**Background**

Patients who can't walk or grip well after a stroke or injury need their legs and arms moved every day. A rental firm lends machines for this to homes and clinics, then cleans and services them in its own workshop. It needs a motorised arm and leg trainer: a leg crank, an arm crank whose height is set under power, and a touchscreen. The patient sits in a chair or wheelchair.

**Goals**

- Turn legs or arms, one pair at a time, either way, at up to 60 rpm, or resist the patient with up to 120 N at one pedal or grip.
- Offer at least two circle sizes for feet and for hands, the largest at least 90 mm in radius.
- Set the arm crank's axis anywhere from 820 to 1,050 mm above the floor.
- Hold a limp calf against 100 N sideways.
- Hold the screen's tilt against a 5 N touch.
- Stop both cranks by a button that doesn't rely on software.
- Let worn drive parts be changed with hand tools.

**Constraints**

- 200 machines a year, middle-priced.
- 230 V mains by a standard C13 cord, at most 220 W in training.
- A resting limb adds to the 120 N: 270 N on a pedal, 170 N on a grip. Someone may push the screen's top edge with 80 N.
- A 120 N pull on one grip toward the patient must not tip the machine at any height.
- At most 900 mm long on the floor, 650 mm wide over pedals and straps, and 40 kg. The patient's end of the base goes between wheelchair castors 400 mm apart.
- At least 10 mm between turning cranks and fixed parts (ISO 20957-5).
- Indoor use, wiped down daily.
- The maker is a small sheet-metal and machining shop. It can pay for one or two small moulds, but not for tools the size of a housing. Assembly is by hand.

# The design

## What the patient asks of the machine

I choose crank radii of 50, 75 and 100 mm for the feet and 70 and 110 mm for the hands. The arm crank then sets the torque: 120 N × 0.11 m = 13.2 N·m. At 60 rpm that is 83 W. The structure sees 270 N on a pedal, 170 N on a grip, 120 N toward the patient and 80 N on the screen.

## Main choices

| Question | Options | Decision |
|---|---|---|
| Arm crank's height | Upright column; leaning column | Leaning, 21° toward the patient. With the arm axis 881 mm up, it lies 210 mm nearer the patient than the leg axis, so an upright column under it would stand between the shins. |
| Crank drive | Direct motor; worm; one belt; two belts | Two belts. A direct motor needs twelve times the torque of a 1.1 N·m one. A self-locking worm can't be driven back by the patient. One 14:1 belt from 18 teeth of 3 mm pitch needs a 242 mm pulley, and the head is 168 mm high. |
| Large covers | Injection moulding; vacuum forming | Vacuum forming. The lower halves are about half a metre each way, beyond the tooling money. |
| Stability | Longer base; ballast; foot under the nose | Foot under the nose, with a shortfall explained below. |

## A base that fits between castors

The spine is a 130 mm wide channel of 3 mm sheet, its top 68 mm above the floor. Two channel crossbars sit in notches in its walls. The front one is 354 mm long, to pass the castors; the rear one is 490 mm. Two wheels behind let one person tip and roll the machine.

Besides four feet under the crossbars, a fifth stands under the nose, 159 mm further forward. With 35 kg on it, that adds 343 N × 0.159 m = 55 N·m against tipping.

## A lift that can't press down

A 70 × 40 mm column slides in an 80 × 50 mm mast, both with 2 mm walls. Its stroke is 332 mm, which stops the arm axis at 1,051 mm, since more height would cost hold against tipping. At the bottom the column clears the actuator's foot by 133 mm; at the top 156 mm stays in the mast. A 120 N pull at the top of the grip's circle bends the column at the mast's mouth by 120 × 0.465 = 56 N·m, or 10 MPa on 5,840 mm³.

Twelve acetal pads guide it. Three at the mast's top are set by screws, which take up tolerance and wear.

The actuator gives 800 N. Raising the head needs about 112 + 76 = 188 N along the column, for its weight and guide friction, both estimates. The lift reverses at 150 N above this running load, so hands must be off the grips while it rises. Its nut only pushes, so the head comes down by its own weight and can be lifted off a trapped limb by hand.

## One drive, used twice

Belts of 18 to 120 and 18 to 38 teeth give 14.1:1. At 92% efficiency the motor's 1.1 N·m becomes 14 N·m at the crank, against 13.2 needed. At the 17 N·m peak the slow belt pulls 17 / 0.0302 = 562 N of its 700.

Shafts run between two 4 mm side plates, 70 mm apart. Bearing hubs are welded in and bored afterwards from the holes of two dowelling spacers. A plate can therefore come off for a new belt and return in line.

Each crank is keyed and drawn against the bearing's inner ring by an end screw. On the leg shaft, 270 N tilts this joint by 270 × 0.130 = 35 N·m. The M8 at 15 kN keeps it shut to 15,000 × (24² + 17²) / (8 × 24) = 67.6 N·m.

## Holding feet, calves and hands

Each pedal turns on a double-row bearing in an aluminium collar. A bent steel bracket carries the foot shell and the calf stay. Most of the steel lies below the pin, and the stay and cuff above it are aluminium, so an empty pedal hangs toe up, which by estimate keeps its cuff clear of the base.

With the cuff at the end of its slot, 100 N sideways bends the 6 mm stay by 100 × 0.189 = 19 N·m. Beside the slot that is 154 MPa, about a third of 7075-T6's yield of some 450 MPa.

Grips turn on two 6001 bearings on a plain pin, locked by a side screw. A threaded pin could unscrew when the drive reverses.

In low lift positions a grip can meet a cuff. A comparator therefore enables the leg drive only with the lift 250 mm above its bottom, which puts the arm axis at 974 mm or higher. Below that the arms train alone, with the feet on the floor.

## Pieces and processes

| Family | Material | Process and what it asks |
|---|---|---|
| Spine, crossbars, side plates | S235 | Laser, brake where bent; welded, powder coated |
| Mast, column | S235 box tube | Sawn and drilled |
| Hubs | S235 | Turned; bored after welding |
| Shafts, pins | C45 | Turned; keyseats milled |
| Cranks | C45 | Milled from flat bar |
| Pedal brackets, foot shells | S235 | Laser, brake |
| Stays; cuff plates | 7075-T6; 6061-T6 | Laser; cuff wings rolled |
| Collars, grip cores | 6061-T6 | Turned |
| Lower covers; head covers | ABS V0; ABS | Vacuum formed, 3° draft, then routed |
| Head cap, guide collar | PA12 | Nylon powder printing, no tool |
| Screen case; foot mat | ABS; EPDM | The two small moulds |

Motors, actuator, belts, pulleys, bearings, supply, display, buckles and handlebar grips are bought.

## Power, heat and the moving cable

A 24 V, 400 W medical supply feeds a power board and two equal drive boards. At 14 N·m and 60 rpm the draw is 88 / 0.92 + 19 (motor loss) + 24 (logic) + 15 (supply loss) = 154 W.

In active training the motor generates into two 100 W resistors under the rear crossbar, away from patient and plastic. With 56 W they settle at an estimated 72 °C. At 60 rpm, 120 N at a pedal gives them about 60 W, and 14 N·m about 88 × 0.92 - 13 (motor loss) = 68 W. Their switches trip at 80 °C, so a long run must show whether they stay below that. The stop button cuts both the motor relay's coil and the supply of the gate drivers.

A 22 mm wrapped bundle hangs in a loop behind the housing, which gives the lift its slack.

## Assembly and service

The welded base comes first, then mast, column and actuator. Each drive is built on its right-hand plate and closed by the left one. Tray and boards follow, then covers and screen, the head's left cover last, and then cranks, grips and pedals. For a belt, the cranks and covers come off, then the left plate; for the slow belt, the countershaft comes out too.

## Check against the brief

| Target | Verdict |
|---|---|
| 60 rpm | Met: 107 rpm motor limit |
| 120 N at one pedal or grip | Met in torque at the pedals: 14 N·m against 12; the resistors' heat is to be tested. **Missed at one grip**: the drive gives 14 N·m, but tipping limits one-handed training to 123 N low and 82 N high. With the same reserve, the ballast described below raises the latter only to 82 × 143 / 128 = 92 N; how the base gains the rest has to be worked out before release |
| Circle sizes | Met: 100 and 110 mm largest |
| Arm axis 820–1,050 mm | Met at 820 mm. Not shown at 1,050 mm: the full stroke ends at 1,051 mm, and the limit switches stop just short of it. To be measured, and the feet screwed out if it falls short; legs train only from 974 mm up |
| Calf, 100 N | To be tested; the stay sees 154 MPa by calculation |
| Screen tilt | To be tested: at a lining friction of 0.2, 600 N × 2 faces × 0.0112 m × 0.2 = 2.7 N·m, against about 0.6 (weight) + 0.95 (touch) |
| Stop without software | Provided in the circuit; to be tested. **Missed in reach**: the button is awkward to reach, behind the right crank. Before release it must move to a bracket beside the screen that doesn't tilt with it, where patient and helper reach it clear of the cranks. How the screen's post carries this bracket, how the button's back is closed against wiping and how its lead passes the hinge have to be worked out |
| Worn drive parts by hand tools | To be tested: one plate comes off for a belt, but the bearings are pressed on and need a puller |
| 230 V by C13 cord, 220 W | Met: C14 inlet; 154 W at 60 rpm |
| Pedal, grip and screen loads | To be tested; the leg crank's joint holds by calculation |
| No tipping at 120 N | **Missed** with the arm axis above about 980 mm |
| Length, width | Met: 894 mm; about 570 mm with loose strap ends |
| 40 kg | To be weighed: 35 kg is the design mass, but the pieces add up to an estimated 39 kg |
| Castors 400 mm apart | Met: 354 mm |
| 10 mm gaps | Met to the covers: 11 mm. **Missed** at the arm hub's end: 10 mm less 0.2 mm of end float, so the arm cranks' bosses and their shaft's ends must grow by 1 mm. The bosses turn inside the hubs with gaps of 1 to 3 mm, too little for a finger; whether the standard allows this must be settled before release |
| Daily wiping | To be tested on the ABS; the fabric straps and foam pads need grades that can be wiped, still to be chosen |
| Middle price, 200 a year | Not costed |

Tipping is the weak spot. With a nose 90 mm shorter and a lift up to an arm axis of 1,170 mm, the base would hold 93 N·m at the top, or only 93 / 1.28 = 73 N at the top of the grip's circle. So the lift stops at 1,051 mm, and the nose takes the base to 894 mm. The estimated holding moment is 142 N·m with the lift low and 128 N·m at the top. At the top of the grip's circle that allows 142 / 0.85 = 167 N low, but only 128 / 1.16 = 110 N high. It falls below 120 N with the arm axis at about 980 mm, so the upper 70 mm of the height range asked for are affected.

Holding 120 N at the top takes 120 × 1.16 = 139 N·m. The missing 11 N·m need a foot 32 mm further forward, which makes the base about 926 mm long, or 1.5 kg of ballast over the rear crossbar, which brings the estimated mass to 41 kg. Both break the brief. Before release 2 kg of ballast must lie over the rear crossbar, with all else brought down from an estimated 39.4 kg to 38 kg. Which parts can give up these 1.4 kg has to be worked out, the head's first, since weight there adds least against tipping. At the top the base then holds 128 + 20 × 0.76 = 143 N·m, less what the lighter parts take away. That is at most 3% to spare on estimated weights, with the mass at its limit, so a pull test and a weighing must still confirm 120 N at one grip.

Even then the drive's 17 N·m peak, 155 N at a grip on the 110 mm circle and 243 N on the 70 mm one, could tip the machine. The controller therefore keeps one-handed training and the spasm trip below the tipping pull: on the present base, to 13.5 N·m low and 9 N·m high on the large circle, and to 9 and 5.9 N·m on the small one, which it assumes until the helper confirms the large one on the screen. It can't stop patients from pulling themselves up by the grips, which can tip even this base; a label on each side of the head and the instructions forbid it. From the seat the patient can't see these sides, so the screen shows the same words before each arm training. Whether a warning is enough stays open, and the rental firm has to be asked.

The model lacks four of the changes required before release: it still has the stop button behind the right crank and the shorter arm crank bosses, and it has neither the ballast, with the weight saving that makes room for it, nor the further hold against tipping that one-handed training at 120 N needs. Nor does it hold the software for the torque limits and the screen's words, which must be proven too.

design.py (build123d, millimetres) builds the pieces and their assembly, and ends with product, the parts list, where each made piece names the folder of its shop programs. Its other words: bodies: what moves as one, the first standing still; joins: how the copies of a body hold; joints: a tree, each at 0 in the pose drawn; stops: copies that meet at the end of a range; couples: gears, screws, belts and cables; cables: drawn only; order: each copy with the way it comes from, and how far; show: about six seconds of the product at work; yearly: how many are made in a year; spec: the ratings, loads, sizes and flows of such a product; drives: what moves each axis; tools: tool points with their payload. Part 1 of 4:

FILE: design.py
"""Motorised arm and leg trainer: a leg crank, an arm crank on a powered lift, and a touchscreen."""

import functools
import math
from collections import namedtuple

from build123d import *


# ---------------------------------------------------------------- base
base_top, base_under, base_sheet = 68, 15, 3
spine_w, spine_rear = 130, 330
nose_start, nose_side, nose_tip, nose_z, nose_w = -428, -441, -493, 36, 90
bar_w, bar_top, bar_slope, bar_tip_z = 50, 55, 51, 32
front_bar_y, front_bar_l = -305, 354
rear_bar_y, rear_bar_l = 293, 490
foot_d, foot_inset, weld_play = 34, 40, 0.3
nose_foot_y, nose_plate_w = -464, 30  # the foremost foot, under the nose
plate_t = 4  # side plates, saddle, doubler, lugs and tabs
wheel_y, wheel_z, wheel_d, wheel_w, wheel_x = 363, 42, 75, 24, 197
wheel_lug_r, wheel_sleeve_d = 22, 12
tab_x, tab_w = 53.5, 20
tab_z, tab_ys = 92, (-163, 185)

# ---------------------------------------------------------------- lift
lean, mast_y = 21, 51
mast_w, mast_d, mast_top, tube_wall, tube_r = 80, 50, 673, 2, 4
column_w, column_d, column_l = 70, 40, 522
lift_down, lift_up = 150, 182  # up to an arm axis of 1,051: higher, the base would hold less against tipping
flange_w, flange_l, flange_t = 90, 130, 8
flange_bolts = [(x, y) for x in (-30, 30) for y in (-54, 54)]
collar_lip, collar_l, collar_play = 2, 25, (0.25, 0.5)  # the collar's play in the mast, and round the column
collar_screws, collar_screw_drop = (-6, 6), 12
# The column runs on twelve acetal pads: six pegged into its foot, on shims chosen to suit the two tubes, and six caged in the collar.
# Of these, the rear and right ones are set by screws in weld nuts, which take up tolerance and wear
guide_play, shim_t, pad_d, peg_d, peg_press, pad_rise = 0.05, 0.5, 24, 10, 0.1, 14
pad_places = [(0, -19), (0, 19), (270, 0), (180, -19), (180, 19), (90, 0)]  # the column's face, and the place across it
collar_pad_d, collar_pad_places = 18, [(0, -22), (0, 22), (270, 0), (180, -22), (180, 22), (90, 0)]  # the first three have screws
weld_nut_hole = 7  # for the centring collar of DIN 929 M5
tube_gap = (mast_w - column_w) / 2 - tube_wall
pad_t, collar_pad_t = tube_gap - shim_t - guide_play, tube_gap - 2 * shim_t - guide_play
clevis_d, clevis_s, lift_socket_at, lift_socket_hole, grommet_d = 10, 35, (28, 44), 13, 10
actuator_d, actuator_top, rod_d, piston_d, piston_l, gland_l = 34, 700, 20, 28, 15, 20
saddle_w, saddle_top, saddle_from, saddle_to = -36, -8, 32, 150
saddle_hole_w, saddle_screws, tongue_w = -19, (42, 140), 36
lug_size = 16

# ---------------------------------------------------------------- the two crank drives
crank_ahead, leg_s, arm_s = 58, 306, 893  # the crank axes, ahead of the column and along it
gap = column_w / 2  # from the middle to each side plate
plate_x = gap + plate_t
# At 17 N m the slow belt pulls 562 N of its 700, and the fast one 146 N of its 300, with 6.4 teeth of the motor's pinion in mesh.
slow_pitch, slow_teeth, slow_centres, slow_from, slow_to = 5, (18, 38), 97, -6, 21
fast_pitch, fast_teeth, fast_centres, fast_from, fast_to = 3, (18, 120), 110.6, -29, -12
gt = {5: (0.57, 3.9, 1.95, 1.7), 3: (0.38, 2.3, 1.15, 1.3)}  # GT belts: pitch line over the tips, groove's mouth and depth, belt's back
main_bearing, small_bearing, pedal_bearing = (17, 40, 12), (12, 28, 8), (15, 35, 15.9)  # 6203, 6001 and the double-row 3202
ring_split = {17: (24.4, 24.9), 12: (17.1, 17.7), 15: (23.2, 23.8)}
journal_press, seat_play, end_float = 0.01, 0.01, 0.2  # in the drives the turning rings are tight (m5) and the standing ones slide (H7), so that a plate lifts off for a new belt
hub_d, counter_hub_d, hub_step, hub_lip = 48, 36, 3, 3
# A crankshaft's shoulder is 21.4 across inside its chamfer, where a 6203 asks for 21.2: the leg's 15 kN press on it with 152 MPa.
shaft_d, counter_collar_d, running_play, press = 22, 16, 0.02, 0.02
crank_boss_d, crank_boss_l, counter_boss_d, pinion_boss_d, pinion_boss_l, rim_t = 36, 10, 30, 20, 8, 1  # the pulleys' hubs, and the pinions' flanges
motor_d, motor_face, motor_pcd, motor_recess, motor_shaft_d, motor_flat, motor_hub_d = 90, -3, 60, (50, 2.5), 8, 0.5, 18
idler_d, idler_axle_d, idler_push, idler_travel = 32, 14, 12, 4
sensor_r, sensor_angle, sensor_size, sensor_holes, sensor_barrel = 30, 135, (18, 24, 10), (-8, 8), (5, 25)
spacer_d, magnet_r, pulley_windows = 14, 24, (6, 34, 28)  # the windows: count, radius, diameter
# Two spacers dowel each pair of plates: their spigots lie in H7 holes that are reamed after welding, and the hubs are bored from these holes.
# A shaft's two bores so line up within 0.1, or 4 minutes of arc, and again after a plate was off.
spigot_d, spigot_l, spacer_washer = 10, 3.5, (17, 6.4, 0, 3)
leg_angles, arm_angles = (-109, -120, -1), (23.5, -9.5, 1)  # to the countershaft, on to the motor, and the idler's side
leg_plate_corners = [(32, 66, 8), (-22, 56, 20), (-63, -12, 14), (-84, -84, 60), (-166, -206, 10), (-60, -240, 40), (32, -247, 8)]
leg_lugs, leg_spacers, leg_post, leg_window = (55, -235), [(-50, -8), (-147, -198)], (-5, 45), (-12, -188, 56)
leg_post_d, leg_post_l = 7.1, 8  # the clinched standoff that carries a lower cover
head_plate_corners = [(-40, -34, 31), (156, -34, 6), (172, -6, 6), (246, -6, 15), (246, 117, 41), (114, 117, 110), (-40, 37, 40)]
head_spacers, head_windows = [(4, 45), (122, 103)], [(133, 38, 30), (170, 94, 34)]

# ---------------------------------------------------------------- covers
cover_wall, cover_draft, cover_play = 2.5, 3, 0.3
# The lower covers span two weldments: they float on their screws, under wide washers, and stand clear of the spine
floating_hole, housing_lift, housing_play = 7, 1.5, 1.5
band_from, band_to, band_ramp, run_on = -16, 12, 30, 8
housing_corners = [(-227, 31), (260, 32), (222, 167, 60), (62, 392, 300), (-111, 577, 18), (-171, 554, 18), (-174, 226, 150)]
housing_x, housing_taper, housing_edge = 63, 1, 12
recess_x, recess_r, recess_slope, recess_blends = 49.5, 127, 35, (8, 14)
tab_floor_x, post_floor_x = tab_x + cover_wall, gap + leg_post_l + cover_wall  # the dimples' floors; the screw under the crank lies below the recess
housing_floors = (tab_floor_x, tab_floor_x, post_floor_x)
neck_d, neck_from, neck_to, neck_x, neck_r = 83, 516, 550, 57, 15
head_corners = [(-48, -42, 40), (257, -42, 38), (257, 126, 50), (112, 126, 120), (-48, 42, 55)]
head_x, head_edge, head_floor_x = 65, 14, 59.5
head_screws = [(27, 55), (136, 91), (193, 1)]
head_dimple, housing_dimple = (11, 40), (15, 25)  # the floor's diameter, and the wall's slope
reader_at, reader_d, reader_t = (82, 70), 38, 5
label_at, label_d, label_t = (200, 48), 44, 0.3  # it forbids patients to pull themselves up by the grips
cap_half, cap_middle, cap_seat, cap_t, cap_paint, cap_from, cap_sweep = 47, 22, 25, 2.5, 0.04, -21, 47
stop_at, stop_thread, stop_hole = (174, 86), 16, 16.25
seat_depth, head_seats = 0.6, {-1: (*reader_at, reader_d + 0.4), 1: (*stop_at, 23)}  # of the reader's pad and the stop button
bundle_d, fitting_thread, head_fitting, housing_fitting = 22, 20, (188, -34), (112, -30)  # along the wall, and across
wrap_pitch, wrap_rib = 12, 3  # the bundle's spiral wrap
screen_cable_x, screen_cable_d, screen_cable_hole, boot_d = 31, 6, 8, 11
hub_play, fitting_hole, tube_play, stem_notch, inlet_notch, notch_r = 0.75, 20.5, 0.7, 9, (53, 36), 4
fitting_notch, cable_notch = 29, (18, 38)  # open to the rim, so that the head's covers come off past the leads

# ---------------------------------------------------------------- cranks and grips
# All cranks pass their covers at 11, where ISO 20957-5 asks for 10, and the arm cranks' inner edges are bevelled
finger_gap, crank_bevel, bevel_from = 11, 2, 18
leg_angle, leg_radii, leg_crank_x, leg_crank_t, leg_crank_w = 157, (50, 75, 100), recess_x + finger_gap, 11.5, 28
arm_angle, arm_radii, arm_crank_x, arm_crank_t, arm_crank_w = 186, (70, 110), head_x + finger_gap, 16, 22
crank_tail, crank_nose, crank_r = 20, 14, 6
# An end screw draws each crank's boss against the bearing's inner ring and the shaft's shoulder. The leg's M8, at 15 kN, keeps that joint shut to 67 N m
# (the pedal tilts it by 35), and the arm's M6, at 8 kN, to 35 N m (18). The seat: its bore, the screw, and the depth of the recess for a flush cap
Seat = namedtuple("Seat", "d screw recess")
leg_seat, arm_seat = Seat(17, 8, 0), Seat(15, 6, 4)
boss_d, boss_nose, recess_d, draw = 26, (24, 1), 19, 0.5  # draw: how far a shaft or pin ends short of the washer that clamps it
# a crank's pin and its collar: the bearings' bore and seat, the collar's length and mouth, the pin's shoulder, and the gap to the crank
Pivot = namedtuple("Pivot", "d seat length mouth shoulder standoff")
pedal_pivot = Pivot(*pedal_bearing[:2], hub_lip + pedal_bearing[2], 28, 21, 1)
grip_pivot = Pivot(*small_bearing[:2], hub_lip + 2 * small_bearing[2], 22, 16, 1)
pedal_socket, pedal_flange, pedal_bore, thick_washer = 3, (26, 3), 8.4, (21, 8.4, 0, 4)
grip_clip, grip_lock = (9, 18.5, 1.1), 5  # DIN 6799: groove, outside, thickness; and the lock screw
pin_end, pin_neck, collar_d, collar_pcd = 3.5, 1, 58, 46
grip_d, grip_core_d, grip_l, grip_flange_t, grip_guard_d = 31, 22, 106, 4, 42
grip_cap_d, grip_cap_l, grip_plug_d, grip_plug_l, glue_play = 36, 12, 12, 12, 0.06

# ---------------------------------------------------------------- pedals: x to the toe, y up from the pin, z across
pedal_angles, stay_swing = {-1: -65, 1: 63}, 40
bracket_x = leg_crank_x + leg_crank_t + pedal_pivot.standoff + pedal_pivot.length
# Steel below the pin and aluminium above it: an empty pedal hangs 60 degrees toe up, and its cuff clears the base by 23 or more.
# With the cuff at its slot's end it hangs at 69, and clears the base by 12 and the floor by 18.
bracket_t, bracket_half, bracket_drop, bracket_end, bracket_hole = 5, 57, 63, 222, (175, 50)
sole_x, sole_half, sole_t, heel, toe = 177, 66, 2.5, -128, 139
sole_screw_t, sole_screw_xs = 20, (125, 209)
wall_from, wall_to, wall_window = -86, 112, (-2, 48, -29)
wall_top = [(112, -16, 12), (52, -16, 60), (-10, -6, 60), (-86, 28, 22), (-116, 12, 12), (-116, -26, 8), (-86, -32, 12)]
wall_slot, wall_slots = (12, 4), [(-34, -37, 0), (-15, -37, 0), (-85, -16, 90)]
mat_t, rib_pitch, rib_depth = 5, 8, 1
strap_t, strap_w, foam_t = 2, 25, 5
instep_screws, heel_screw, strap_hole = [(-18, -22), (82, -34)], (-100, -8), 5.8
arch_shoulder, arch_top, arch_half, heel_reach = 32, 60, 36, 38
buckle_t, ladder_w, ladder_t, ladder_rise = 2, 18, 1.5, 4.5
webbing_end, ladder_lap = 5, 25  # past the arch's middle, which leaves 60 or more to draw through a buckle
stay_pivot, stay_disc_r, stay_w, stay_t, stay_l, stay_slot = (-66, 51), 28, 26, 6, 250, (100, 238)
bush_d, bush_bore, bush_l, stop_r, slot_play = 10, 5.2, 7, 17, 0.4
stay_x = bracket_x + bracket_t + (bush_l - stay_t) / 2
cheek_t, knob_d, knob_h, knob_ys = 5, 20, 8, (112, 155)
cuff_t, cuff_r, cuff_arc, cuff_tip, cuff_edge, cuff_front, pad_overhang = 3, 50, 80, 24, 14, 33, 4
cuff_from, cuff_full, cuff_wing, cuff_to, calf_strap_y, calf_strap_w = 100, 150, 168, 243, 206, 40
strap_slot, flat_slot, tip_slot = (44, 6), 19, 12  # the calf strap's two slots: their size, and their middles from the stay's and along the wing's tip

# ---------------------------------------------------------------- screen
hinge_y, hinge_z, screen_tilt, tilt_back, tilt_forward = -156, 1103, 7, 45, 15
barrel_d, barrel_l, stem_d, stem_over, washer_t, friction_t = 32, 38, 16, 9, 1.6, 1.5
# Two disc springs, each 0.15 short of its free height, press with 600 N: 2.7 N m of friction, against 1.5 from the screen's weight and a 5 N touch
disc_spring, disc_fitted = (16, 8.2, 0.9), 1.1
post_foot_z, post_foot, post_screws = 1030, (30, 16), (-9, 9)
tilt_pin_r, tilt_pin_angle, tilt_pin_d, tilt_pin_depth, hinge_bore = 11, 30, 5, 12, 8.1
hinge_sheet, hinge_cheek_r, hinge_back = 4, 16, 24
screen_w, screen_h, screen_t, screen_r, screen_up, screen_wall = 265, 172, 32, 9, 103, 2.5
case_draft, case_edge, case_root, case_way = 1, 1, 0.7, (44, -66)
rim_screws, rim_screw_z = [(-47, 1), (47, 1), (33, -1), (61, -1)], 24  # along the top (1) and bottom (-1) edge
picture, glass_t, glass_rim, vesa = (217, 136), 2, 2.5, 75
computer_at, computer_holes, case_hatch = (0, -9.5), (49, 58), (59, 87)

# ---------------------------------------------------------------- electrics
tray_x, tray_t, tray_foot, tray_bolts = -22, 2, (122, 212), [(0, 137), (0, 197)]
inlet_along, inlet_cutout, inlet_inset = 85, (47, 27.5), 4  # IEC 60320 C14 module
supply_at, supply_size, supply_holes = (128, 153), (86, 130, 43), (66, 100)
resistor_x, resistor_size, resistor_holes, resistor_tab = 92.5, (165, 40, 20), (-75, 75), 1.5  # one in each half of the rear crossbar
spine_way, crossbar_way_z = (36, 222), 33  # their cable's grommets
board_t, standoff_l, board_margin = 1.6, 8, 4
board_rise = standoff_l - tray_t
drive_board, power_board = (100, 64), (90, 76)
leg_board_at, power_board_at, arm_board_at = (135, 140), (73, 254), (180, 39)
tray_earth, base_earth, head_earth, tray_way = (190, 152), (34, 150), (150, -6), (138, 243)
# keyed sockets: where each lies along its board's edge, and the way that its mouth faces
drive_sockets = {"power": (-24, -90), "bus": (2, -90), "index": (28, -90), "reader": (14, 0), "phases": (24, 90), "sensors": (7, 90), "screen": (-14, 90), "stop": (-31, 90)}
power_sockets = {"supply": (-11, 180), "leg bus": (-24, -90), "leg power": (2, -90), "lift": (25, -90), "head power": (24, 90), "head bus": (-1, 90), "resistor": (-27, 90)}

# ISO metric coarse threads, their clearance holes, and DIN 6885 keys: shaft -> width, depth in the shaft, depth in the hub
pitches = {2.5: 0.45, 3: 0.5, 4: 0.7, 5: 0.8, 6: 1, 8: 1.25, 10: 1.5, 12: 1.75}
clear = {2.5: 2.9, 3: 3.4, 4: 4.5, 5: 5.5, 6: 6.6, 8: 9, 10: 11}
clinch_holes = {6: 8.7}
keyways = {12: (4, 2.5, 1.8), 15: (5, 3, 2.3), 17: (5, 3, 2.3), 22: (6, 3.5, 2.8)}
crank_key_l, pulley_key_l, counter_key_l = 18, 25, 45
CUT = Mode.SUBTRACT


# ================================================================ drawing aids
def sin(degrees):
    return math.sin(math.radians(degrees))


def cos(degrees):
    return math.cos(math.radians(degrees))


def tan(degrees):
    return math.tan(math.radians(degrees))


def angle_of(x, y):
    return math.degrees(math.atan2(y, x))


def polar(r, angle, about=(0, 0)):
    return about[0] + r * cos(angle), about[1] + r * sin(angle)


def grid(size, about=(0, 0)):
    return [(about[0] + i * size[0] / 2, about[1] + j * size[1] / 2) for i in (-1, 1) for j in (-1, 1)]


def track(corners, inset=0, closed=True):
    """Lines and arcs through corners (x, y) or (x, y, radius), moved to their left by inset."""
    points, turns = [Vector(*c[:2]) for c in corners], []
    for k, corner in enumerate(corners):
        into, out = points[k] - points[k - 1], points[(k + 1) % len(points)] - points[k]
        if not closed:
            into, out = out if k == 0 else into, into if k == len(points) - 1 else out
        into, out = into.normalized(), out.normalized()
        half = angle_of(into.dot(out), into.cross(out).Z) / 2
        left = Vector(-into.Y - out.Y, into.X + out.X).normalized()
        at, way = points[k] + left * (inset / cos(half)), math.copysign(1, half)
        r = corner[2] - inset * way if len(corner) > 2 else 0
        back = r * tan(abs(half))
        turns.append([at - into * back, at + left * (way * r * (1 / cos(half) - 1)), at + out * back] if r > 0 else [at])
    edges = []
    for k, turn in enumerate(turns):
        if len(turn) == 3:
            edges.append(Edge.make_three_point_arc(*turn))
        ahead = turns[(k + 1) % len(turns)][0]
        if (closed or k < len(turns) - 1) and (ahead - turn[-1]).length > 1e-6:
            edges.append(Edge.make_line(turn[-1], ahead))
    return edges


def upward(edges):
    face = Face(Wire(edges))
    return face if face.normal_at().Z > 0 else -face


def outline(corners, inset=0):
    """The face inside rounded corners."""
    return upward(track(corners, inset))


def strip(corners, near, far):
    """The section of a strap that runs through the corners, from near to far on their left."""
    a, b = track(corners, near, False), track(corners, far, False)
    return upward([*a, Edge.make_line(a[-1] @ 1, b[-1] @ 1), *b, Edge.make_line(b[0] @ 0, a[0] @ 0)])


def wrap(circles, grow=0):
    """The face inside a line drawn anticlockwise round circles (x, y, radius); a negative radius presses from outside."""
    spans = []
    for (x0, y0, r0), (x1, y1, r1) in zip(circles, [*circles[1:], circles[0]]):
        normal = angle_of(x1 - x0, y1 - y0) - math.degrees(math.acos((r0 - r1) / math.hypot(x1 - x0, y1 - y0)))
        spans.append(Edge.make_line(polar(r0 + grow, normal, (x0, y0)), polar(r1 + grow, normal, (x1, y1))))
    edges = []
    for a, b in zip(spans, [*spans[1:], spans[0]]):
        edges += [a, Edge.make_tangent_arc(a @ 1, a % 1, b @ 0)] if (a @ 1 - b @ 0).length > 1e-6 else [a]
    return upward(edges)


def rod(d, z0, z1, on=Plane.XY, mode=Mode.ADD):
    """A round length from z0 to z1 on a plane's axis."""
    with BuildSketch(on.offset(z0)) as round_section:
        Circle(d / 2)
    extrude(round_section.sketch, amount=z1 - z0, mode=mode)


def block(xs, ys, zs, on=Plane.XY, mode=Mode.ADD, r=0):
    """A block between two values on each axis, its upright edges rounded by r."""
    corners = [(xs[0], ys[0], r), (xs[1], ys[0], r), (xs[1], ys[1], r), (xs[0], ys[1], r)]
    extrude(on.offset(zs[0]) * outline(corners), amount=zs[1] - zs[0], mode=mode)


def both(half):
    return -half, half


def facing(at, out):
    return Plane(origin=at, z_dir=out)


def drill(d, depth, on):
    """A blind hole into the face that a plane lies on, with the drill's point."""
    section = outline([(0, 1), (d / 2, 1), (d / 2, -depth), (0, -depth - d / 2 / tan(59))])
    revolve(on * (Plane.XZ * section), Axis(on.origin, on.z_dir), mode=CUT)


def tap(d, depth, on):
    """A blind thread, drilled three pitches deeper."""
    drill(d - pitches[d], depth + 3 * pitches[d], on)
    rod(d, -depth, 1, on, CUT)


def holes(d, places):
    """Round holes in the sketch at hand."""
    with Locations(*places):
        Circle(d / 2, mode=CUT)


def lead_in(part, size, *rims):
    """Chamfers the round edges given as (diameter, z)."""
    circles = part.edges().filter_by(GeomType.CIRCLE)
    chamfer([e for e in circles if any(abs(2 * e.radius - d) + (e.arc_center - Vector(0, 0, z)).length < 1e-3 for d, z in rims)], size)


def fold(flat, a, b, angle, t, r=None):
    """Bends sheet that lies t thick on a plane along its edge from a to b, up if the angle is positive.
    Gives the plane of the flange, which lies to the left of that edge: x along the edge, y away from it."""
    start, along = flat.from_local_coords(a), flat.from_local_coords(b) - flat.from_local_coords(a)
    edge = Plane(start, along, flat.z_dir)
    axis = Axis(start + flat.z_dir * (t + (r or t) if angle > 0 else -(r or t)), along * math.copysign(1, angle))
    revolve(edge * (Plane.XZ * outline([(0, 0), (along.length, 0), (along.length, t), (0, t)])), axis, abs(angle))
    return Plane((edge * Face.make_rect(1, 1)).rotate(axis, abs(angle)).center(), along, flat.z_dir.rotate(axis, abs(angle)))


def flange(plane, corners, t):
    extrude(plane * outline(corners), amount=t)


def keyseat(d, middle, length, side=1):
    """A seat for a DIN 6885 key, on the +x or -x side of a shaft."""
    width, depth, _ = keyways[d]
    with BuildSketch(Plane.YZ.rotated((0, 0, 90 - 90 * side)).offset(d / 2 - depth)) as seat:
        with Locations((0, middle)):
            SlotOverall(length, width, rotation=90)
    extrude(seat.sketch, amount=depth + 1, mode=CUT)


def keyway(d, zs):
    """The keyway of a bore, on its +x side."""
    block((0, d / 2 + keyways[d][2]), both(keyways[d][0] / 2), zs, mode=CUT)


# ================================================================ frames: x to the rear, y up, z to the right
SIDE = Plane.YZ.location
COLUMN = SIDE * Pos(mast_y, base_top) * Rot(0, 0, lean)
LEG, HEAD = COLUMN * Pos(-crank_ahead, leg_s), COLUMN * Pos(-crank_ahead, arm_s)
UPRIGHT = Rot(-90, 0, 0)  # turns a piece's z on to a frame's y
HINGE = SIDE * Pos(hinge_y, hinge_z)
SCREEN = HINGE * Rot(0, 0, -screen_tilt)
CASE = SCREEN * Plane((-hinge_back, screen_up, 0), (0, 0, 1), (-1, 0, 0)).location
SIDES = (-1, 1)
leg_axis, hinge_in_head = (SIDE.inverse() * LEG).position, HEAD.inverse() * HINGE
column_top = arm_s + saddle_w
stroke = lift_down + lift_up


def out(side, z, x=0, y=0):
    """A place on the left (-1) or right (1), z from the middle, with its own z pointing outward."""
    return Pos(x, y, side * z) * Rot(90 - 90 * side, 0, 0)


def across(side, z0, z1):
    """Lays a flat piece between z0 and z1 from the middle, the same way up on both sides."""
    return Pos(0, 0, z0 if side > 0 else -z1)


def shafts(angles):
    """The countershaft, the motor and the idler of a drive, each with the direction that it is set in."""
    counter = polar(slow_centres, angles[0])
    return ((*counter, angles[0]), (*polar(fast_centres, angles[1], counter), angles[1]),
            (*polar(idler_off, angles[0] + 90 * angles[2], polar(slow_centres / 2, angles[0])), angles[0] + 90))


def tip_d(pitch, teeth):
    return round(pitch * teeth / math.pi - 2 * gt[pitch][0], 2)


idler_off = sum(tip_d(slow_pitch, n) for n in slow_teeth) / 4 + gt[slow_pitch][3] + idler_d / 2 - idler_push


def housing_wall(k, along, inset=0):
    """A place on the housing's outline, along its edge from corner k: x along the edge, y inward."""
    a, b = housing_corners[k], housing_corners[k + 1]
    return Pos(a[0], a[1]) * Rot(0, 0, angle_of(b[0] - a[0], b[1] - a[1])) * Pos(along, inset)


def in_wall(place, z):
    """A place for a connector in the left cover's drafted wall, its own z pointing outward."""
    return place * Pos(0, -z * tan(cover_draft), z) * Rot(90 + cover_draft, 0, 0)


HOUSING_FITTING = in_wall(housing_wall(3, housing_fitting[0]), housing_fitting[1])
HEAD_FITTING = Pos(head_fitting[0], saddle_w, head_fitting[1]) * Rot(90, 0, 0)
INLET = housing_wall(1, inlet_along, inlet_inset) * Rot(90, 0, 0)
crown = (head_corners[2][0] - head_corners[2][2], head_corners[2][1] - head_corners[2][2])
CROWN = HEAD * Pos(*crown) * Rot(0, 0, -lean)
stem_off = (CROWN.inverse() * HINGE).position.X
screen_cable_off = stem_off + 11


# ================================================================ base
nose_pinch = angle_of(nose_side - nose_tip, (spine_w - nose_w) / 2)


def make_spine():
    t, half = base_sheet, spine_w / 2
    flat, drop = half - 2 * t, base_top - 2 * t - base_under
    dip = angle_of(nose_start - nose_tip, base_top - nose_z)
    front, rear = nose_start + 2 * t * tan(dip / 2), spine_rear - 2 * t
    top = Plane.XY.offset(base_top - t)

    def under_nose(y):
        return (nose_start - y) * tan(dip) + t / cos(dip) + 0.3 - 2 * t

    with BuildPart() as spine:
        with BuildSketch(top):
            with Locations((0, (front + rear) / 2)):
                Rectangle(2 * flat, rear - front)
            holes(clear[8], [(x, mast_y + y) for x, y in flange_bolts])
            holes(clear[6], tray_bolts)
        extrude(amount=t)
        # right side wall, notched for the crossbars, and its cheek along the nose
        wall = fold(top, (flat, rear), (flat, front), -90, t)
        end, notch = rear - nose_side, base_top - 2 * t - bar_top
        wide = bar_w / 2 + weld_play
        notches = [c for y in (front_bar_y, rear_bar_y) for c in (
            (rear - y + wide, drop), (rear - y + wide, notch, t), (rear - y - wide, notch, t), (rear - y - wide, drop))]
        flange(wall, [(0, 0), (rear - front, 0), (rear - front, 1), (end - 6, 1), (end, under_nose(nose_side - 3)), (end, drop), *notches, (0, drop)], t)
        cheek = fold(wall, (end, drop), (end, under_nose(nose_side - 3)), -nose_pinch, t)
        reach = (nose_side - nose_tip - t - 1.5) / cos(nose_pinch) - 2 * t * math.radians(nose_pinch)
        flange(cheek, [(0, 0), (drop - under_nose(nose_side - 3), 0), (drop - under_nose(nose_tip + t), reach), (0, reach)], t)
        mirror(about=Plane.YZ)
        for d, at in ((grommet_d, spine_way), (4, base_earth)):
            rod(d, 0, t, top.shift_origin((*at, base_top - t)), CUT)
        # the sloping nose with its lip, and the rear wall
        nose = fold(top, (flat, front), (-flat, front), -dip, t)
        run = (nose_start - nose_tip) / cos(dip) - 2 * t * (tan(dip / 2) + tan(45 - dip / 2))
        knee = (nose_start - nose_side) / cos(dip)
        edge = [(flat, 0), (flat, t), (half, t + 3), (half, knee), (nose_w / 2 + 1, run)]
        flange(nose, [*((flat + x, y) for x, y in edge), *((flat - x, y) for x, y in edge[::-1])], t)
        lip = fold(nose, (flat - nose_w / 2 - 1, run), (flat + nose_w / 2 + 1, run), dip - 90, t)
        block((0, nose_w + 2), (0, nose_z - base_under - 2 * t * tan(45 - dip / 2)), (0, t), lip)
        block((0, 2 * flat), (0, drop), (0, t), fold(top, (-flat, rear), (flat, rear), -90, t))
    return spine.part


def crossbar(length):
    """A channel whose top is folded down over both ends."""
    t, half = base_sheet, bar_w / 2
    flat, drop, dip = half - 2 * t, bar_top - 2 * t - base_under, angle_of(bar_slope, bar_top - bar_tip_z)
    knee, tip = length / 2 - bar_slope - 2 * t * tan(dip / 2), length / 2 - t - 0.3
    top = Plane.XY.offset(bar_top - t)
    under = (bar_slope - t) * tan(dip) + t / cos(dip) + 0.3 - 2 * t
    with BuildPart() as bar:
        block(both(knee), both(flat), (0, t), top)
        edge = [(knee, 0), (knee, 0.5), (tip - (under - 0.5) / tan(dip), 0.5), (tip, under), (tip, drop)]
        flange(fold(top, (-knee, flat), (knee, flat), -90, t), [*((knee + x, y) for x, y in edge), *((knee - x, y) for x, y in edge[::-1])], t)
        mirror(about=Plane.XZ)
        slope = fold(top, (knee, flat), (knee, -flat), -dip, t)
        run = bar_slope / cos(dip) - 2 * t * (tan(dip / 2) + tan(45 - dip / 2))
        edge = [(flat, 0), (flat, 1.5), (half, 3), (half, run)]
        flange(slope, [*((flat + x, y) for x, y in edge), *((flat - x, y) for x, y in edge[::-1])], t)
        lip = fold(slope, (flat - half, run), (flat + half, run), dip - 90, t)
        block((0, bar_w), (0, bar_tip_z - base_under - 2 * t * tan(45 - dip / 2)), (0, t), lip)
        mirror(about=Plane.YZ)
    return bar.part


def make_front_crossbar():
    return crossbar(front_bar_l)


resistor_studs = [side * resistor_x + x for side in SIDES for x in resistor_holes]
CROSSBAR_WAY = Pos(0, -bar_w / 2, crossbar_way_z) * UPRIGHT


def make_rear_crossbar():
    channel = crossbar(rear_bar_l)
    with BuildPart() as bar:
        add(channel)
        for x in resistor_studs:  # flush studs, which the coat hides
            rod(4, -base_sheet, 0, facing((x, 0, bar_top), (0, 0, 1)), CUT)
        rod(grommet_d, 0, base_sheet, Plane(CROSSBAR_WAY), CUT)
    return bar.part


def make_foot_plate():
    with BuildPart() as plate:
        with BuildSketch():
            RectangleRounded(40, bar_w - 2 * base_sheet - weld_play, 2)
            holes(8, [(0, 0)])
        extrude(amount=flange_t)
    return plate.part


def make_nose_plate():
    """It lies between the nose's two cheeks."""
    half = spine_w / 2 - 2 * base_sheet + (base_sheet - weld_play / 2) / cos(nose_pinch) - (nose_side - nose_foot_y) * tan(nose_pinch)
    edge = [(half + y * tan(nose_pinch), y, 2) for y in both(nose_plate_w / 2)]
    with BuildPart() as plate:
        with BuildSketch():
            add(outline([*edge, *((-c[0], *c[1:]) for c in edge[::-1])]))
            holes(8, [(0, 0)])
        extrude(amount=flange_t)
    return plate.part


def mast_plate(t, hole_d):
    with BuildPart() as plate:
        with BuildSketch():
            RectangleRounded(flange_w, flange_l, 8)
            holes(hole_d, flange_bolts)
        extrude(amount=t)
    return plate.part


def make_doubler():
    return mast_plate(plate_t, clear[8])


def make_wheel_lug():
    back = rear_bar_y + bar_w / 2 - wheel_y
    with BuildPart() as lug:
        with BuildSketch():
            add(wrap([(back, base_under + 2 - wheel_z, 0), (0, 0, wheel_lug_r), (back, bar_top - 2 * base_sheet - wheel_z, 0)]))
            holes(clear[8], [(0, 0)])
        extrude(amount=plate_t)
    return lug.part


def make_cover_tab():
    with BuildPart() as tab:
        with BuildSketch():
            add(outline([(-tab_w / 2, base_top - tab_z), (tab_w / 2, base_top - tab_z), (tab_w / 2, 9, 6), (-tab_w / 2, 9, 6)]))
            holes(4, [(0, 0)])
        extrude(amount=plate_t)
    return tab.part


# ================================================================ lift: z along the column, x to the rear
def tube(w, d, z0, z1):
    block(both(d / 2), both(w / 2), (z0, z1), r=tube_r)
    block(both(d / 2 - tube_wall), both(w / 2 - tube_wall), (z0, z1), mode=CUT, r=tube_r - tube_wall)


def make_mast_flange():
    return mast_plate(flange_t, 8)


def make_mast():
    with BuildPart() as mast:
        tube(mast_w, mast_d, -mast_d, mast_top)
        split(bisect_by=facing((0, 0, flange_t / cos(lean)), (sin(lean), 0, cos(lean))))
        rod(clevis_d + 0.2, -mast_w, mast_w, facing((0, 0, clevis_s), (0, 1, 0)), CUT)
        rod(lift_socket_hole, 0, mast_d, facing((0, *lift_socket_at), (1, 0, 0)), CUT)  # way for the actuator's plug
        for seat in collar_seats()[:3]:
            rod(weld_nut_hole, 0, 2 * tube_gap, Plane(Pos(0, 0, mast_top) * seat), CUT)
        for y in collar_screws:
            rod(4, 0, mast_d, facing((0, y, mast_top - collar_screw_drop), (1, 0, 0)), CUT)
    return mast.part


def make_drive_lug():
    with BuildPart() as lug:
        Box(lug_size, lug_size, 2 * gap)
        for side in SIDES:
            tap(6, 12, Plane(out(side, gap)))
    return lug.part


def column_seats(places, z):
    """The wide faces carry the head's overhang, so their pads stand near the tube's corners."""
    return [Rot(0, 0, face) * Pos((column_w if face % 180 else column_d) / 2, y, z) * Rot(0, 90, 0) for face, y in places]


def pad_seats():
    return column_seats(pad_places, pad_rise)


def collar_seats():
    return column_seats(collar_pad_places, -collar_screw_drop)


def make_column():
    with BuildPart() as column:
        tube(column_w, column_d, 0, column_l)
        for seat in pad_seats():
            rod(peg_d, -2 * tube_wall, 1, Plane(seat), CUT)
    return column.part


def make_guide_collar():
    inset, play = tube_wall + collar_play[0], collar_play[1]
    with BuildPart() as collar:
        block(both(mast_d / 2), both(mast_w / 2), (0, collar_lip), r=tube_r)
        block(both(mast_d / 2 - inset), both(mast_w / 2 - inset), (-collar_l, 0), r=tube_r - 1)
        block(both(column_d / 2 + play), both(column_w / 2 + play), (-collar_l, collar_lip), mode=CUT, r=tube_r + play)
        chamfer(collar.faces().sort_by(Axis.Z)[0].edges(), 0.5)
        for y in collar_screws:
            rod(4.2, 0, mast_d, facing((0, y, -collar_screw_drop), (1, 0, 0)), CUT)
        for seat in collar_seats():
            rod(collar_pad_d + 0.2, 0, tube_gap, Plane(seat), CUT)
    return collar.part


def make_guide_pad():
    with BuildPart() as pad:
        rod(pad_d, 0, pad_t)
        rod(peg_d + peg_press, -tube_wall - shim_t, 0)
        lead_in(pad, 0.5, (pad_d, pad_t), (peg_d + peg_press, -tube_wall - shim_t))
    return pad.part


def make_collar_pad():
    with BuildPart() as pad:
        rod(collar_pad_d, 0, collar_pad_t)
        lead_in(pad, 0.3, (collar_pad_d, 0))
    return pad.part


def make_head_saddle():
    t, web = plate_t, Plane((0, saddle_w, 0), (1, 0, 0), (0, 1, 0))
    flat, rise, length = gap - 2 * t, saddle_top - saddle_w - 2 * t, saddle_to - saddle_from
    x, y, half = head_fitting[0], -head_fitting[1], tongue_w / 2
    with BuildPart() as saddle:
        with BuildSketch(web):
            with Locations((saddle_from + length / 2, 0)):
                Rectangle(length, 2 * flat)
            # the tongue that carries the bundle's connector and closes the cover's notch from behind
            add(outline([(saddle_to, -10), (x + half, -10, 6), (x + half, y + half - 1, 6), (x - half, y + half - 1, 6), (x - half, flat - 3, 4), (saddle_to, flat - 3)]))
            holes(fitting_hole, [(x, y)])
            holes(rod_d + 1, [(crank_ahead, 0)])
        extrude(amount=t)
        flange(fold(web, (saddle_from, flat), (saddle_to, flat), 90, t), [(0, 0), (length, 0), (length, rise, 3), (0, rise, 3)], t)
        mirror(about=Plane.XY)
        with BuildSketch():
            with Locations(*[(x, saddle_hole_w) for x in saddle_screws]):
                Circle(clinch_holes[6] / 2)
            with Locations((crank_ahead, saddle_hole_w)):
                Circle(clevis_d / 2)
        extrude(amount=gap, both=True, mode=CUT)
    return saddle.part


# ================================================================ crank drives
def motor_posts(motor):
    return [polar(motor_pcd / 2, motor[2] + 90 + k * 120, motor) for k in range(3)]


def sensor_screws():
    return [polar(y, sensor_angle + 90, polar(sensor_r, sensor_angle)) for y in sensor_holes]


def board_holes(size, about=(0, 0)):
    return grid([v - 2 * board_margin for v in size], about)


def post_holes():
    return [tuple((hinge_in_head * Pos(x, post_foot_z - hinge_z)).position)[:2] for x in post_screws]


def lug_holes():
    return [(crank_ahead - mast_d / 2 - lug_size / 2, y) for y in leg_lugs]


def side_plate(corners, angles, spacers, bolts, windows, mounts):
    counter, motor, idler = shafts(angles)
    with BuildPart() as plate:
        with BuildSketch():
            add(outline(corners))
            holes(hub_d - hub_step + 0.2, [(0, 0)])
            holes(counter_hub_d - hub_step + 0.2, [counter[:2]])
            holes(spigot_d, spacers)
            holes(clear[6], bolts)
            holes(clear[3], sensor_screws())
            holes(5, [polar(sensor_r, sensor_angle)])
            with Locations(*motor_posts(motor)):
                SlotCenterToCenter(4, clear[5], rotation=motor[2], mode=CUT)
            with Locations(idler[:2]):
                SlotCenterToCenter(2 * idler_travel, clear[6], rotation=idler[2], mode=CUT)
            for x, y, d in windows:
                holes(d, [(x, y)])
            for d, places in mounts.items():
                holes(d, places)
        extrude(amount=plate_t)
    return plate.part


def make_leg_plate():
    return side_plate(leg_plate_corners, leg_angles, leg_spacers, lug_holes(), [leg_window], {leg_post_d: [leg_post]})


def make_head_plate():
    bolts = [(x, saddle_hole_w) for x in saddle_screws] + post_holes()
    return side_plate(head_plate_corners, arm_angles, head_spacers, bolts, head_windows, {3: board_holes(drive_board, arm_board_at), 4: [*head_screws, head_earth, reader_at]})


def hub(d, bearing, length, lip, mouth):
    """A bearing housing, its spigot in the side plate and z = 0 on the plate's inner face."""
    with BuildPart() as housing:
        rod(d - hub_step, 0, plate_t)
        rod(d, plate_t, length)
        rod(bearing[1] + seat_play, 0, length - lip + end_float, mode=CUT)
        rod(mouth, 0, length, mode=CUT)
        lead_in(housing, 0.5, (d - hub_step, 0), (d, length), (bearing[1] + seat_play, 0), (mouth, length))
    return housing.part


leg_hub_l, arm_hub_l = hub_lip + main_bearing[2], head_x + 1 - gap
leg_hub_sizes, arm_hub_sizes = ((hub_d, main_bearing, length, hub_lip, 28) for length in (leg_hub_l, arm_hub_l))
counter_hub_sizes = (counter_hub_d, small_bearing, small_bearing[2] + 2, 2, 21)


def make_leg_hub():
    return hub(*leg_hub_sizes)


def make_arm_hub():
    return hub(*arm_hub_sizes)


def make_counter_hub():
    return hub(*counter_hub_sizes)


def make_spacer():
    spigot, end = spigot_d - running_play, gap + spigot_l
    with BuildPart() as spacer:
        rod(spacer_d, 0, gap)
        rod(spigot, gap, end)
        lead_in(spacer, 0.3, (spacer_d, gap), (spigot, end))
        tap(6, 12, Plane.XY.offset(end))
        mirror(about=Plane.XY)
    return spacer.part


def bearing_x(hub_l):
    return gap + hub_l - hub_lip - main_bearing[2]


pulley_middle = (slow_from + slow_to + crank_boss_l) / 2


def shaft_end(crank_x, crank_t, seat):
    return crank_x + crank_t - seat.recess - draw


def end_thread(seat):
    return 2 * seat.screw + 2


def end_keyseat(end, side, seat):
    """The seat of a crank's key runs out at the shaft's end."""
    length = crank_key_l + keyways[seat.d][0]
    return seat.d, side * (end - crank_key_l + length / 2), length


def crankshaft(hub_l, crank_x, crank_t, seat):
    """The pulley's key and the right crank's lie on +x, the left crank's on -x."""
    shoulder, end = bearing_x(hub_l), shaft_end(crank_x, crank_t, seat)
    journal, body_d, end_d = shoulder + main_bearing[2] - draw, shaft_d - running_play, seat.d - running_play
    with BuildPart() as shaft:
        rod(body_d, 0, shoulder)
        rod(main_bearing[0] + journal_press, shoulder, journal)
        rod(end_d, journal, end)
        lead_in(shaft, 0.3, (body_d, shoulder), (end_d, end))
        tap(seat.screw, end_thread(seat), Plane.XY.offset(end))
        mirror(about=Plane.XY)
        keyseat(shaft_d, pulley_middle, pulley_key_l)
        for side in SIDES:
            keyseat(*end_keyseat(end, side, seat), side)
    return shaft.part


leg_sizes, arm_sizes = (leg_hub_l, leg_crank_x, leg_crank_t, leg_seat), (arm_hub_l, arm_crank_x, arm_crank_t, arm_seat)


def make_leg_shaft():
    return crankshaft(*leg_sizes)


def make_arm_shaft():
    return crankshaft(*arm_sizes)


counter_key_z = fast_from + 2 + counter_key_l / 2


def make_countershaft():
    d, end = small_bearing[0] + journal_press, gap + small_bearing[2]
    with BuildPart() as shaft:
        rod(d, -end, -gap)
        rod(counter_collar_d, -gap, fast_from)
        rod(d, fast_from, end)
        lead_in(shaft, 0.5, (d, -end), (d, end))
        keyseat(small_bearing[0], counter_key_z, counter_key_l)
    return shaft.part


# ================================================================ cranks and grips
def boss_length(hub_l, crank_x):
    return crank_x - bearing_x(hub_l) - main_bearing[2]


def boss_outline(d, width):
    """A round boss, with flats where the bar is narrower."""
    with BuildSketch() as boss:
        Circle(d / 2)
        Rectangle(2 * d, width, mode=Mode.INTERSECT)
    return boss.face()


def crank_blank(width, radii, hub_l, crank_x, t, seat):
    """A keyed bar along -x, with a boss whose nose touches only the inner ring. A screw in its short end bears on the key."""
    low = -boss_length(hub_l, crank_x)
    with BuildPart() as crank:
        block((-radii[-1] - crank_nose, crank_tail), both(width / 2), (0, t), r=crank_r)
        chamfer(crank.faces().sort_by(Axis.Z)[-1].edges(), 0.5)
        extrude(boss_outline(boss_d, width), amount=low + boss_nose[1])
        extrude(boss_outline(boss_nose[0], width), amount=low)
        rod(seat.d, low, t, mode=CUT)
        lead_in(crank, 0.3, (seat.d, low))
        keyway(seat.d, (low, t))
        rod(6, 0, crank_tail, facing((0, 0, t / 2), (1, 0, 0)), CUT)
    return crank.part


def make_leg_crank():
    blank, t = crank_blank(leg_crank_w, leg_radii, *leg_sizes), leg_crank_t
    with BuildPart() as crank:
        add(blank)
        with Locations(*[(-r, 0, t) for r in leg_radii]):  # a socket for the pedal's pin, and the thread of its bolt
            CounterBoreHole(4, pedal_pivot.d / 2, pedal_socket)
        chamfer([e for e in crank.faces().sort_by(Axis.Z)[-1].edges() if abs(e.length - math.pi * pedal_pivot.d) < 1e-3], 0.3)
    return crank.part


def bevel_path():
    """Round the arm crank's long end, 1 beside its edge."""
    x, y = -arm_radii[-1] - crank_nose - 1, arm_crank_w / 2 + 1
    return track([(-bevel_from, y), (x, y, crank_r + 1), (x, -y, crank_r + 1), (-bevel_from, -y)], closed=False)


def make_arm_crank():
    blank, t, path, deep = crank_blank(arm_crank_w, arm_radii, *arm_sizes), arm_crank_t, Wire(bevel_path()), crank_bevel + 1
    with BuildPart() as crank:
        add(blank)
        with BuildSketch(Plane(path @ 0, (0, 1, 0), (1, 0, 0))):  # the bevel of the inner edges, which runs out before the boss
            add(outline([(-deep, 0), (deep, 0), (0, deep)]))
        sweep(path=path, mode=CUT)
        with Locations(path @ 0, path @ 1):
            Cone(deep, 0, deep, align=(Align.CENTER, Align.CENTER, Align.MIN), mode=CUT)
        rod(recess_d, t - arm_seat.recess, t, mode=CUT)
        with Locations(*[(-r, 0, t) for r in arm_radii]):
            CounterSinkHole(grip_pivot.d / 2, grip_pivot.d / 2 + 0.5, counter_sink_angle=90)
        for r in arm_radii:  # a screw beside each hole locks the pin
            rod(grip_lock, 0, arm_crank_w, facing((-r, 0, t / 2), (0, -1, 0)), CUT)
    return crank.part


crank_cap_d, crank_cap_sink = recess_d - 0.2, 13.5


def make_crank_cap():
    with BuildPart() as cap:
        rod(crank_cap_d, -arm_seat.recess, 0)
        CounterSinkHole(clear[arm_seat.screw] / 2, crank_cap_sink / 2, counter_sink_angle=90)
    return cap.part


pedal_pin_end = pedal_pivot.standoff + pedal_pivot.length - draw


def make_pedal_pin():
    """A bush: one bolt through it draws the bearing on to its shoulder, and its flange on to the crank's face at z = 0."""
    spigot, journal, seat = pedal_pivot.d - running_play, pedal_pivot.d + journal_press, pedal_pivot.standoff + hub_lip
    with BuildPart() as pin:
        rod(spigot, draw - pedal_socket, 0)
        rod(pedal_flange[0], 0, pedal_flange[1])
        rod(pedal_pivot.shoulder, 0, seat)
        rod(journal, seat, pedal_pin_end)
        lead_in(pin, 0.5, (spigot, draw - pedal_socket), (journal, pedal_pin_end))
        rod(pedal_bore, -pedal_socket, pedal_pin_end, mode=CUT)
    return pin.part


def pin_grooves():
    """The grip pin's neck for the lock screw and its groove for the clip: diameter, from, to."""
    middle, half, start = -arm_crank_t / 2, grip_lock / 2 + 0.2, grip_pivot.standoff + grip_pivot.length
    return (grip_pivot.d - 2 * pin_neck, middle - half, middle + half), (grip_clip[0], start, start + grip_clip[2] + 0.2)


def make_grip_pin():
    """A plain shank, which can't work loose when the drive reverses, a shoulder on the crank's face at z = 0, and the journal."""
    (neck, groove), d, seat = pin_grooves(), grip_pivot.d, grip_pivot.standoff + hub_lip
    with BuildPart() as pin:
        rod(d - running_play, -arm_crank_t, neck[1])
        rod(*neck)
        rod(d - running_play, neck[2], 0)
        rod(grip_pivot.shoulder, 0, seat)
        rod(d + journal_press, seat, groove[1])
        rod(*groove)
        rod(d - 0.1, groove[2], groove[1] + pin_end)
        lead_in(pin, 0.5, (d - running_play, -arm_crank_t), (d - 0.1, groove[1] + pin_end))
    return pin.part


def collar_screws_at():
    return [polar(collar_pcd / 2, 45 + 90 * k) for k in range(4)]


def bearing_collar(pivot):
    with BuildPart() as collar:
        rod(collar_d, 0, pivot.length)
        rod(pivot.seat - press, hub_lip, pivot.length, mode=CUT)  # N7
        rod(pivot.mouth, 0, hub_lip, mode=CUT)
        lead_in(collar, 0.5, (collar_d, 0), (collar_d, pivot.length), (pivot.seat - press, pivot.length))
        for x, y in collar_screws_at():
            tap(4, 10, facing((x, y, pivot.length), (0, 0, 1)))
    return collar.part


def make_pedal_collar():
    return bearing_collar(pedal_pivot)


def make_grip_collar():
    return bearing_collar(grip_pivot)


grip_boss = (28, 4)


def make_grip_core():
    end = grip_flange_t + grip_l
    with BuildPart() as core:
        rod(collar_d, 0, grip_flange_t)
        rod(grip_boss[0], grip_flange_t, grip_flange_t + grip_boss[1])
        rod(grip_core_d, grip_flange_t, end)
        rod(grip_pivot.mouth - 1, 0, pin_end + 0.5, mode=CUT)
        drill(grip_plug_d, grip_plug_l + 3, Plane.XY.offset(end))
        lead_in(core, 0.5, (collar_d, 0), (collar_d, grip_flange_t), (grip_core_d, end), (grip_plug_d, end))
        with Locations(*[(x, y, grip_flange_t) for x, y in collar_screws_at()]):
            CounterSinkHole(clear[4] / 2, 4.5, grip_flange_t, 90)
    return core.part


cap_dome = [(grip_cap_d / 2, 0.5), (grip_cap_d / 2, grip_cap_l - 2, 3), (grip_cap_d / 2 - 9, grip_cap_l, 20), (0, grip_cap_l)]


def make_grip_cap():
    r, plug = grip_cap_d / 2, (grip_plug_d - glue_play) / 2
    with BuildPart() as cap:
        with BuildSketch(Plane.XZ):
            add(outline([(0, -grip_plug_l), (plug - 0.5, -grip_plug_l), (plug, 0.5 - grip_plug_l), (plug, 0), (r - 0.5, 0), *cap_dome]))
        revolve(axis=Axis.Z)
    return cap.part


# ================================================================ pedals
sole_y = bracket_t - bracket_drop
stay_stop = polar(stop_r, -90, stay_pivot)


def make_right_pedal_bracket():
    t, low, wall = bracket_t, 2 * bracket_t - bracket_drop, Plane.XY.offset(bracket_x)
    start = bracket_x + 2 * t
    with BuildPart() as bracket:
        with BuildSketch(wall):
            add(wrap([(-bracket_half, low + 8, 0), (-bracket_half, low, 0), (bracket_half, low, 0), (bracket_half, low + 8, 0),
                      (0, 0, collar_d / 2 + 3), (*stay_pivot, stay_disc_r)]))
            holes(pedal_pivot.mouth, [(0, 0)])
            holes(clear[4], collar_screws_at())
            holes(clear[5], [stay_pivot, stay_stop])
        extrude(amount=t)
        with BuildSketch(fold(wall, (bracket_half, low), (-bracket_half, low), 90, t)):
            add(outline([(0, 0), (2 * bracket_half, 0), (2 * bracket_half, bracket_end - start, 14), (0, bracket_end - start, 14)]))
            holes(bracket_hole[1], [(bracket_half, bracket_hole[0] - start)])
            holes(4, [(bracket_half - sole_screw_t, x - start) for x in sole_screw_xs])
        extrude(amount=t)
    return bracket.part


def make_left_pedal_bracket():
    right = make_right_pedal_bracket()
    with BuildPart() as bracket:
        add(right.mirror(Plane.XY))
    return bracket.part


def sole_corners(half):
    edge = [(toe, half - 2, 22), (wall_to + 3, half), (wall_from - 3, half), (heel + 8, half - 12, 30), (heel, 14, 70)]
    return [*edge, *((c[0], -c[1], *c[2:]) for c in edge[::-1])]

def sole_slots(width):
    near, far = sorted(abs(x - sole_x) for x in sole_screw_xs)
    with Locations(*[(sole_screw_t, side * (near + far) / 2) for side in SIDES]):
        SlotCenterToCenter(far - near, width, rotation=90, mode=CUT)


def make_foot_shell():
    t, sole = sole_t, Plane((0, sole_y, 0), (1, 0, 0), (0, 1, 0))
    flat, low = sole_half - 2 * t, sole_y + 2 * t
    a, b, top = wall_window
    with BuildPart() as shell:
        with BuildSketch(sole):
            add(outline(sole_corners(flat)))
            sole_slots(clear[4])
        extrude(amount=t)
        wall = fold(sole, (wall_from, flat), (a, flat), 90, t)
        fold(sole, (b, flat), (wall_to, flat), 90, t)
        with BuildSketch(wall):
            with Locations((-wall_from, -low)):
                add(outline([(wall_from, low), (a, low), (a, top, 18), (b, top, 18), (b, low), (wall_to, low), *wall_top]))
                holes(strap_hole, [*instep_screws, heel_screw])
                for x, y, angle in wall_slots:
                    with Locations((x, y)):
                        SlotOverall(*wall_slot, rotation=angle, mode=CUT)
        extrude(amount=t)
        mirror(about=Plane.XY)
    return shell.part


def make_foot_mat():
    with BuildPart() as mat:
        with BuildSketch():
            add(outline(sole_corners(sole_half - 2 * sole_t), 1))
            sole_slots(13)
        extrude(amount=mat_t)
        with BuildSketch(Plane.XY.offset(mat_t)):
            with Locations(((heel + toe) / 2, 0)):
                with GridLocations(rib_pitch, 0, (toe - heel) // rib_pitch - 1, 1):
                    Rectangle(3, 2 * sole_half)
        extrude(amount=-rib_depth, mode=CUT)
    return mat.part


def arch(half, top):
    """The inner face of a strap across the shell, from its buckle's side (+x) to its screw at y = 0 on the other."""
    edge = [(half, -10), (half, arch_shoulder, 11), (arch_half, top, 30)]
    return [*edge, *((-c[0], *c[1:]) for c in edge[::-1])]


instep_arch, heel_arch = arch(sole_half, arch_top), arch(sole_half - sole_t - strap_t, heel_reach)


def up_slope(corners, share):
    """A place between a strap's shoulder (0) and its top (1)."""
    return tuple(a + (b - a) * share for a, b in zip(corners[1][:2], corners[2][:2]))


def foot_strap(corners):
    """Screwed to the inner wall; it ends on top of the foot, in its ladder strap."""
    with BuildPart() as strap:
        extrude(strip([(webbing_end, corners[2][1]), *corners[3:]], -strap_t, 0), amount=strap_w / 2, both=True)
        rod(strap_hole, -2 * sole_half, 0, Plane.YZ, CUT)
    return strap.part


def strap_pad(corners, width):
    """Foam under the middle three runs of an arch; it is sewn to the webbing, and the ladder strap slides over it."""
    x, y = up_slope(corners, 0.35)
    with BuildPart() as pad:
        extrude(strip([(x, y), *corners[2:4], (-x, y)], 0, foam_t), amount=width / 2, both=True)
        fillet([e for e in pad.edges().filter_by(GeomType.LINE) if abs(e.length - foam_t) < 1e-3 and abs(e.center().X) > x - foam_t], 9)
    return pad.part


def make_instep_strap():
    return foot_strap(instep_arch)


def make_instep_pad():
    return strap_pad(instep_arch, 48)


def make_heel_strap():
    return foot_strap(heel_arch)


def make_heel_pad():
    return strap_pad(heel_arch, 52)


def stop_slot(r, middle, swing, pin_d):
    """A curved slot, wider than its pin, whose ends stop it at swing each side of the middle."""
    reach = swing - math.degrees((slot_play - 0.1) / 2 / r)
    SlotArc(Edge.make_three_point_arc(*(polar(r, middle + k * reach) for k in (-1, 0, 1))), pin_d + slot_play, mode=CUT)


def make_calf_stay():
    with BuildPart() as stay:
        with BuildSketch():
            add(wrap([(0, 0, stay_disc_r), (0, 80, stay_w / 2)]))
            with Locations((0, stay_l / 2)):
                SlotOverall(stay_l, stay_w, rotation=90)
            holes(bush_d + 0.3, [(0, 0)])
            stop_slot(stop_r, -90, stay_swing, bush_d)
            with Locations((0, sum(stay_slot) / 2)):
                SlotCenterToCenter(stay_slot[1] - stay_slot[0], clear[5], rotation=90, mode=CUT)
        extrude(amount=stay_t)
    return stay.part


def make_stay_cheek():
    with BuildPart() as cheek:
        with BuildSketch():
            Circle(stay_disc_r)
            holes(5, [(0, 0), (0, -stop_r)])
        extrude(amount=cheek_t)
    return cheek.part


def make_stay_bush():
    with BuildPart() as bush:
        rod(bush_d, 0, bush_l)
        rod(bush_bore, 0, bush_l, mode=CUT)
        lead_in(bush, 0.3, (bush_d, 0), (bush_d, bush_l))
    return bush.part
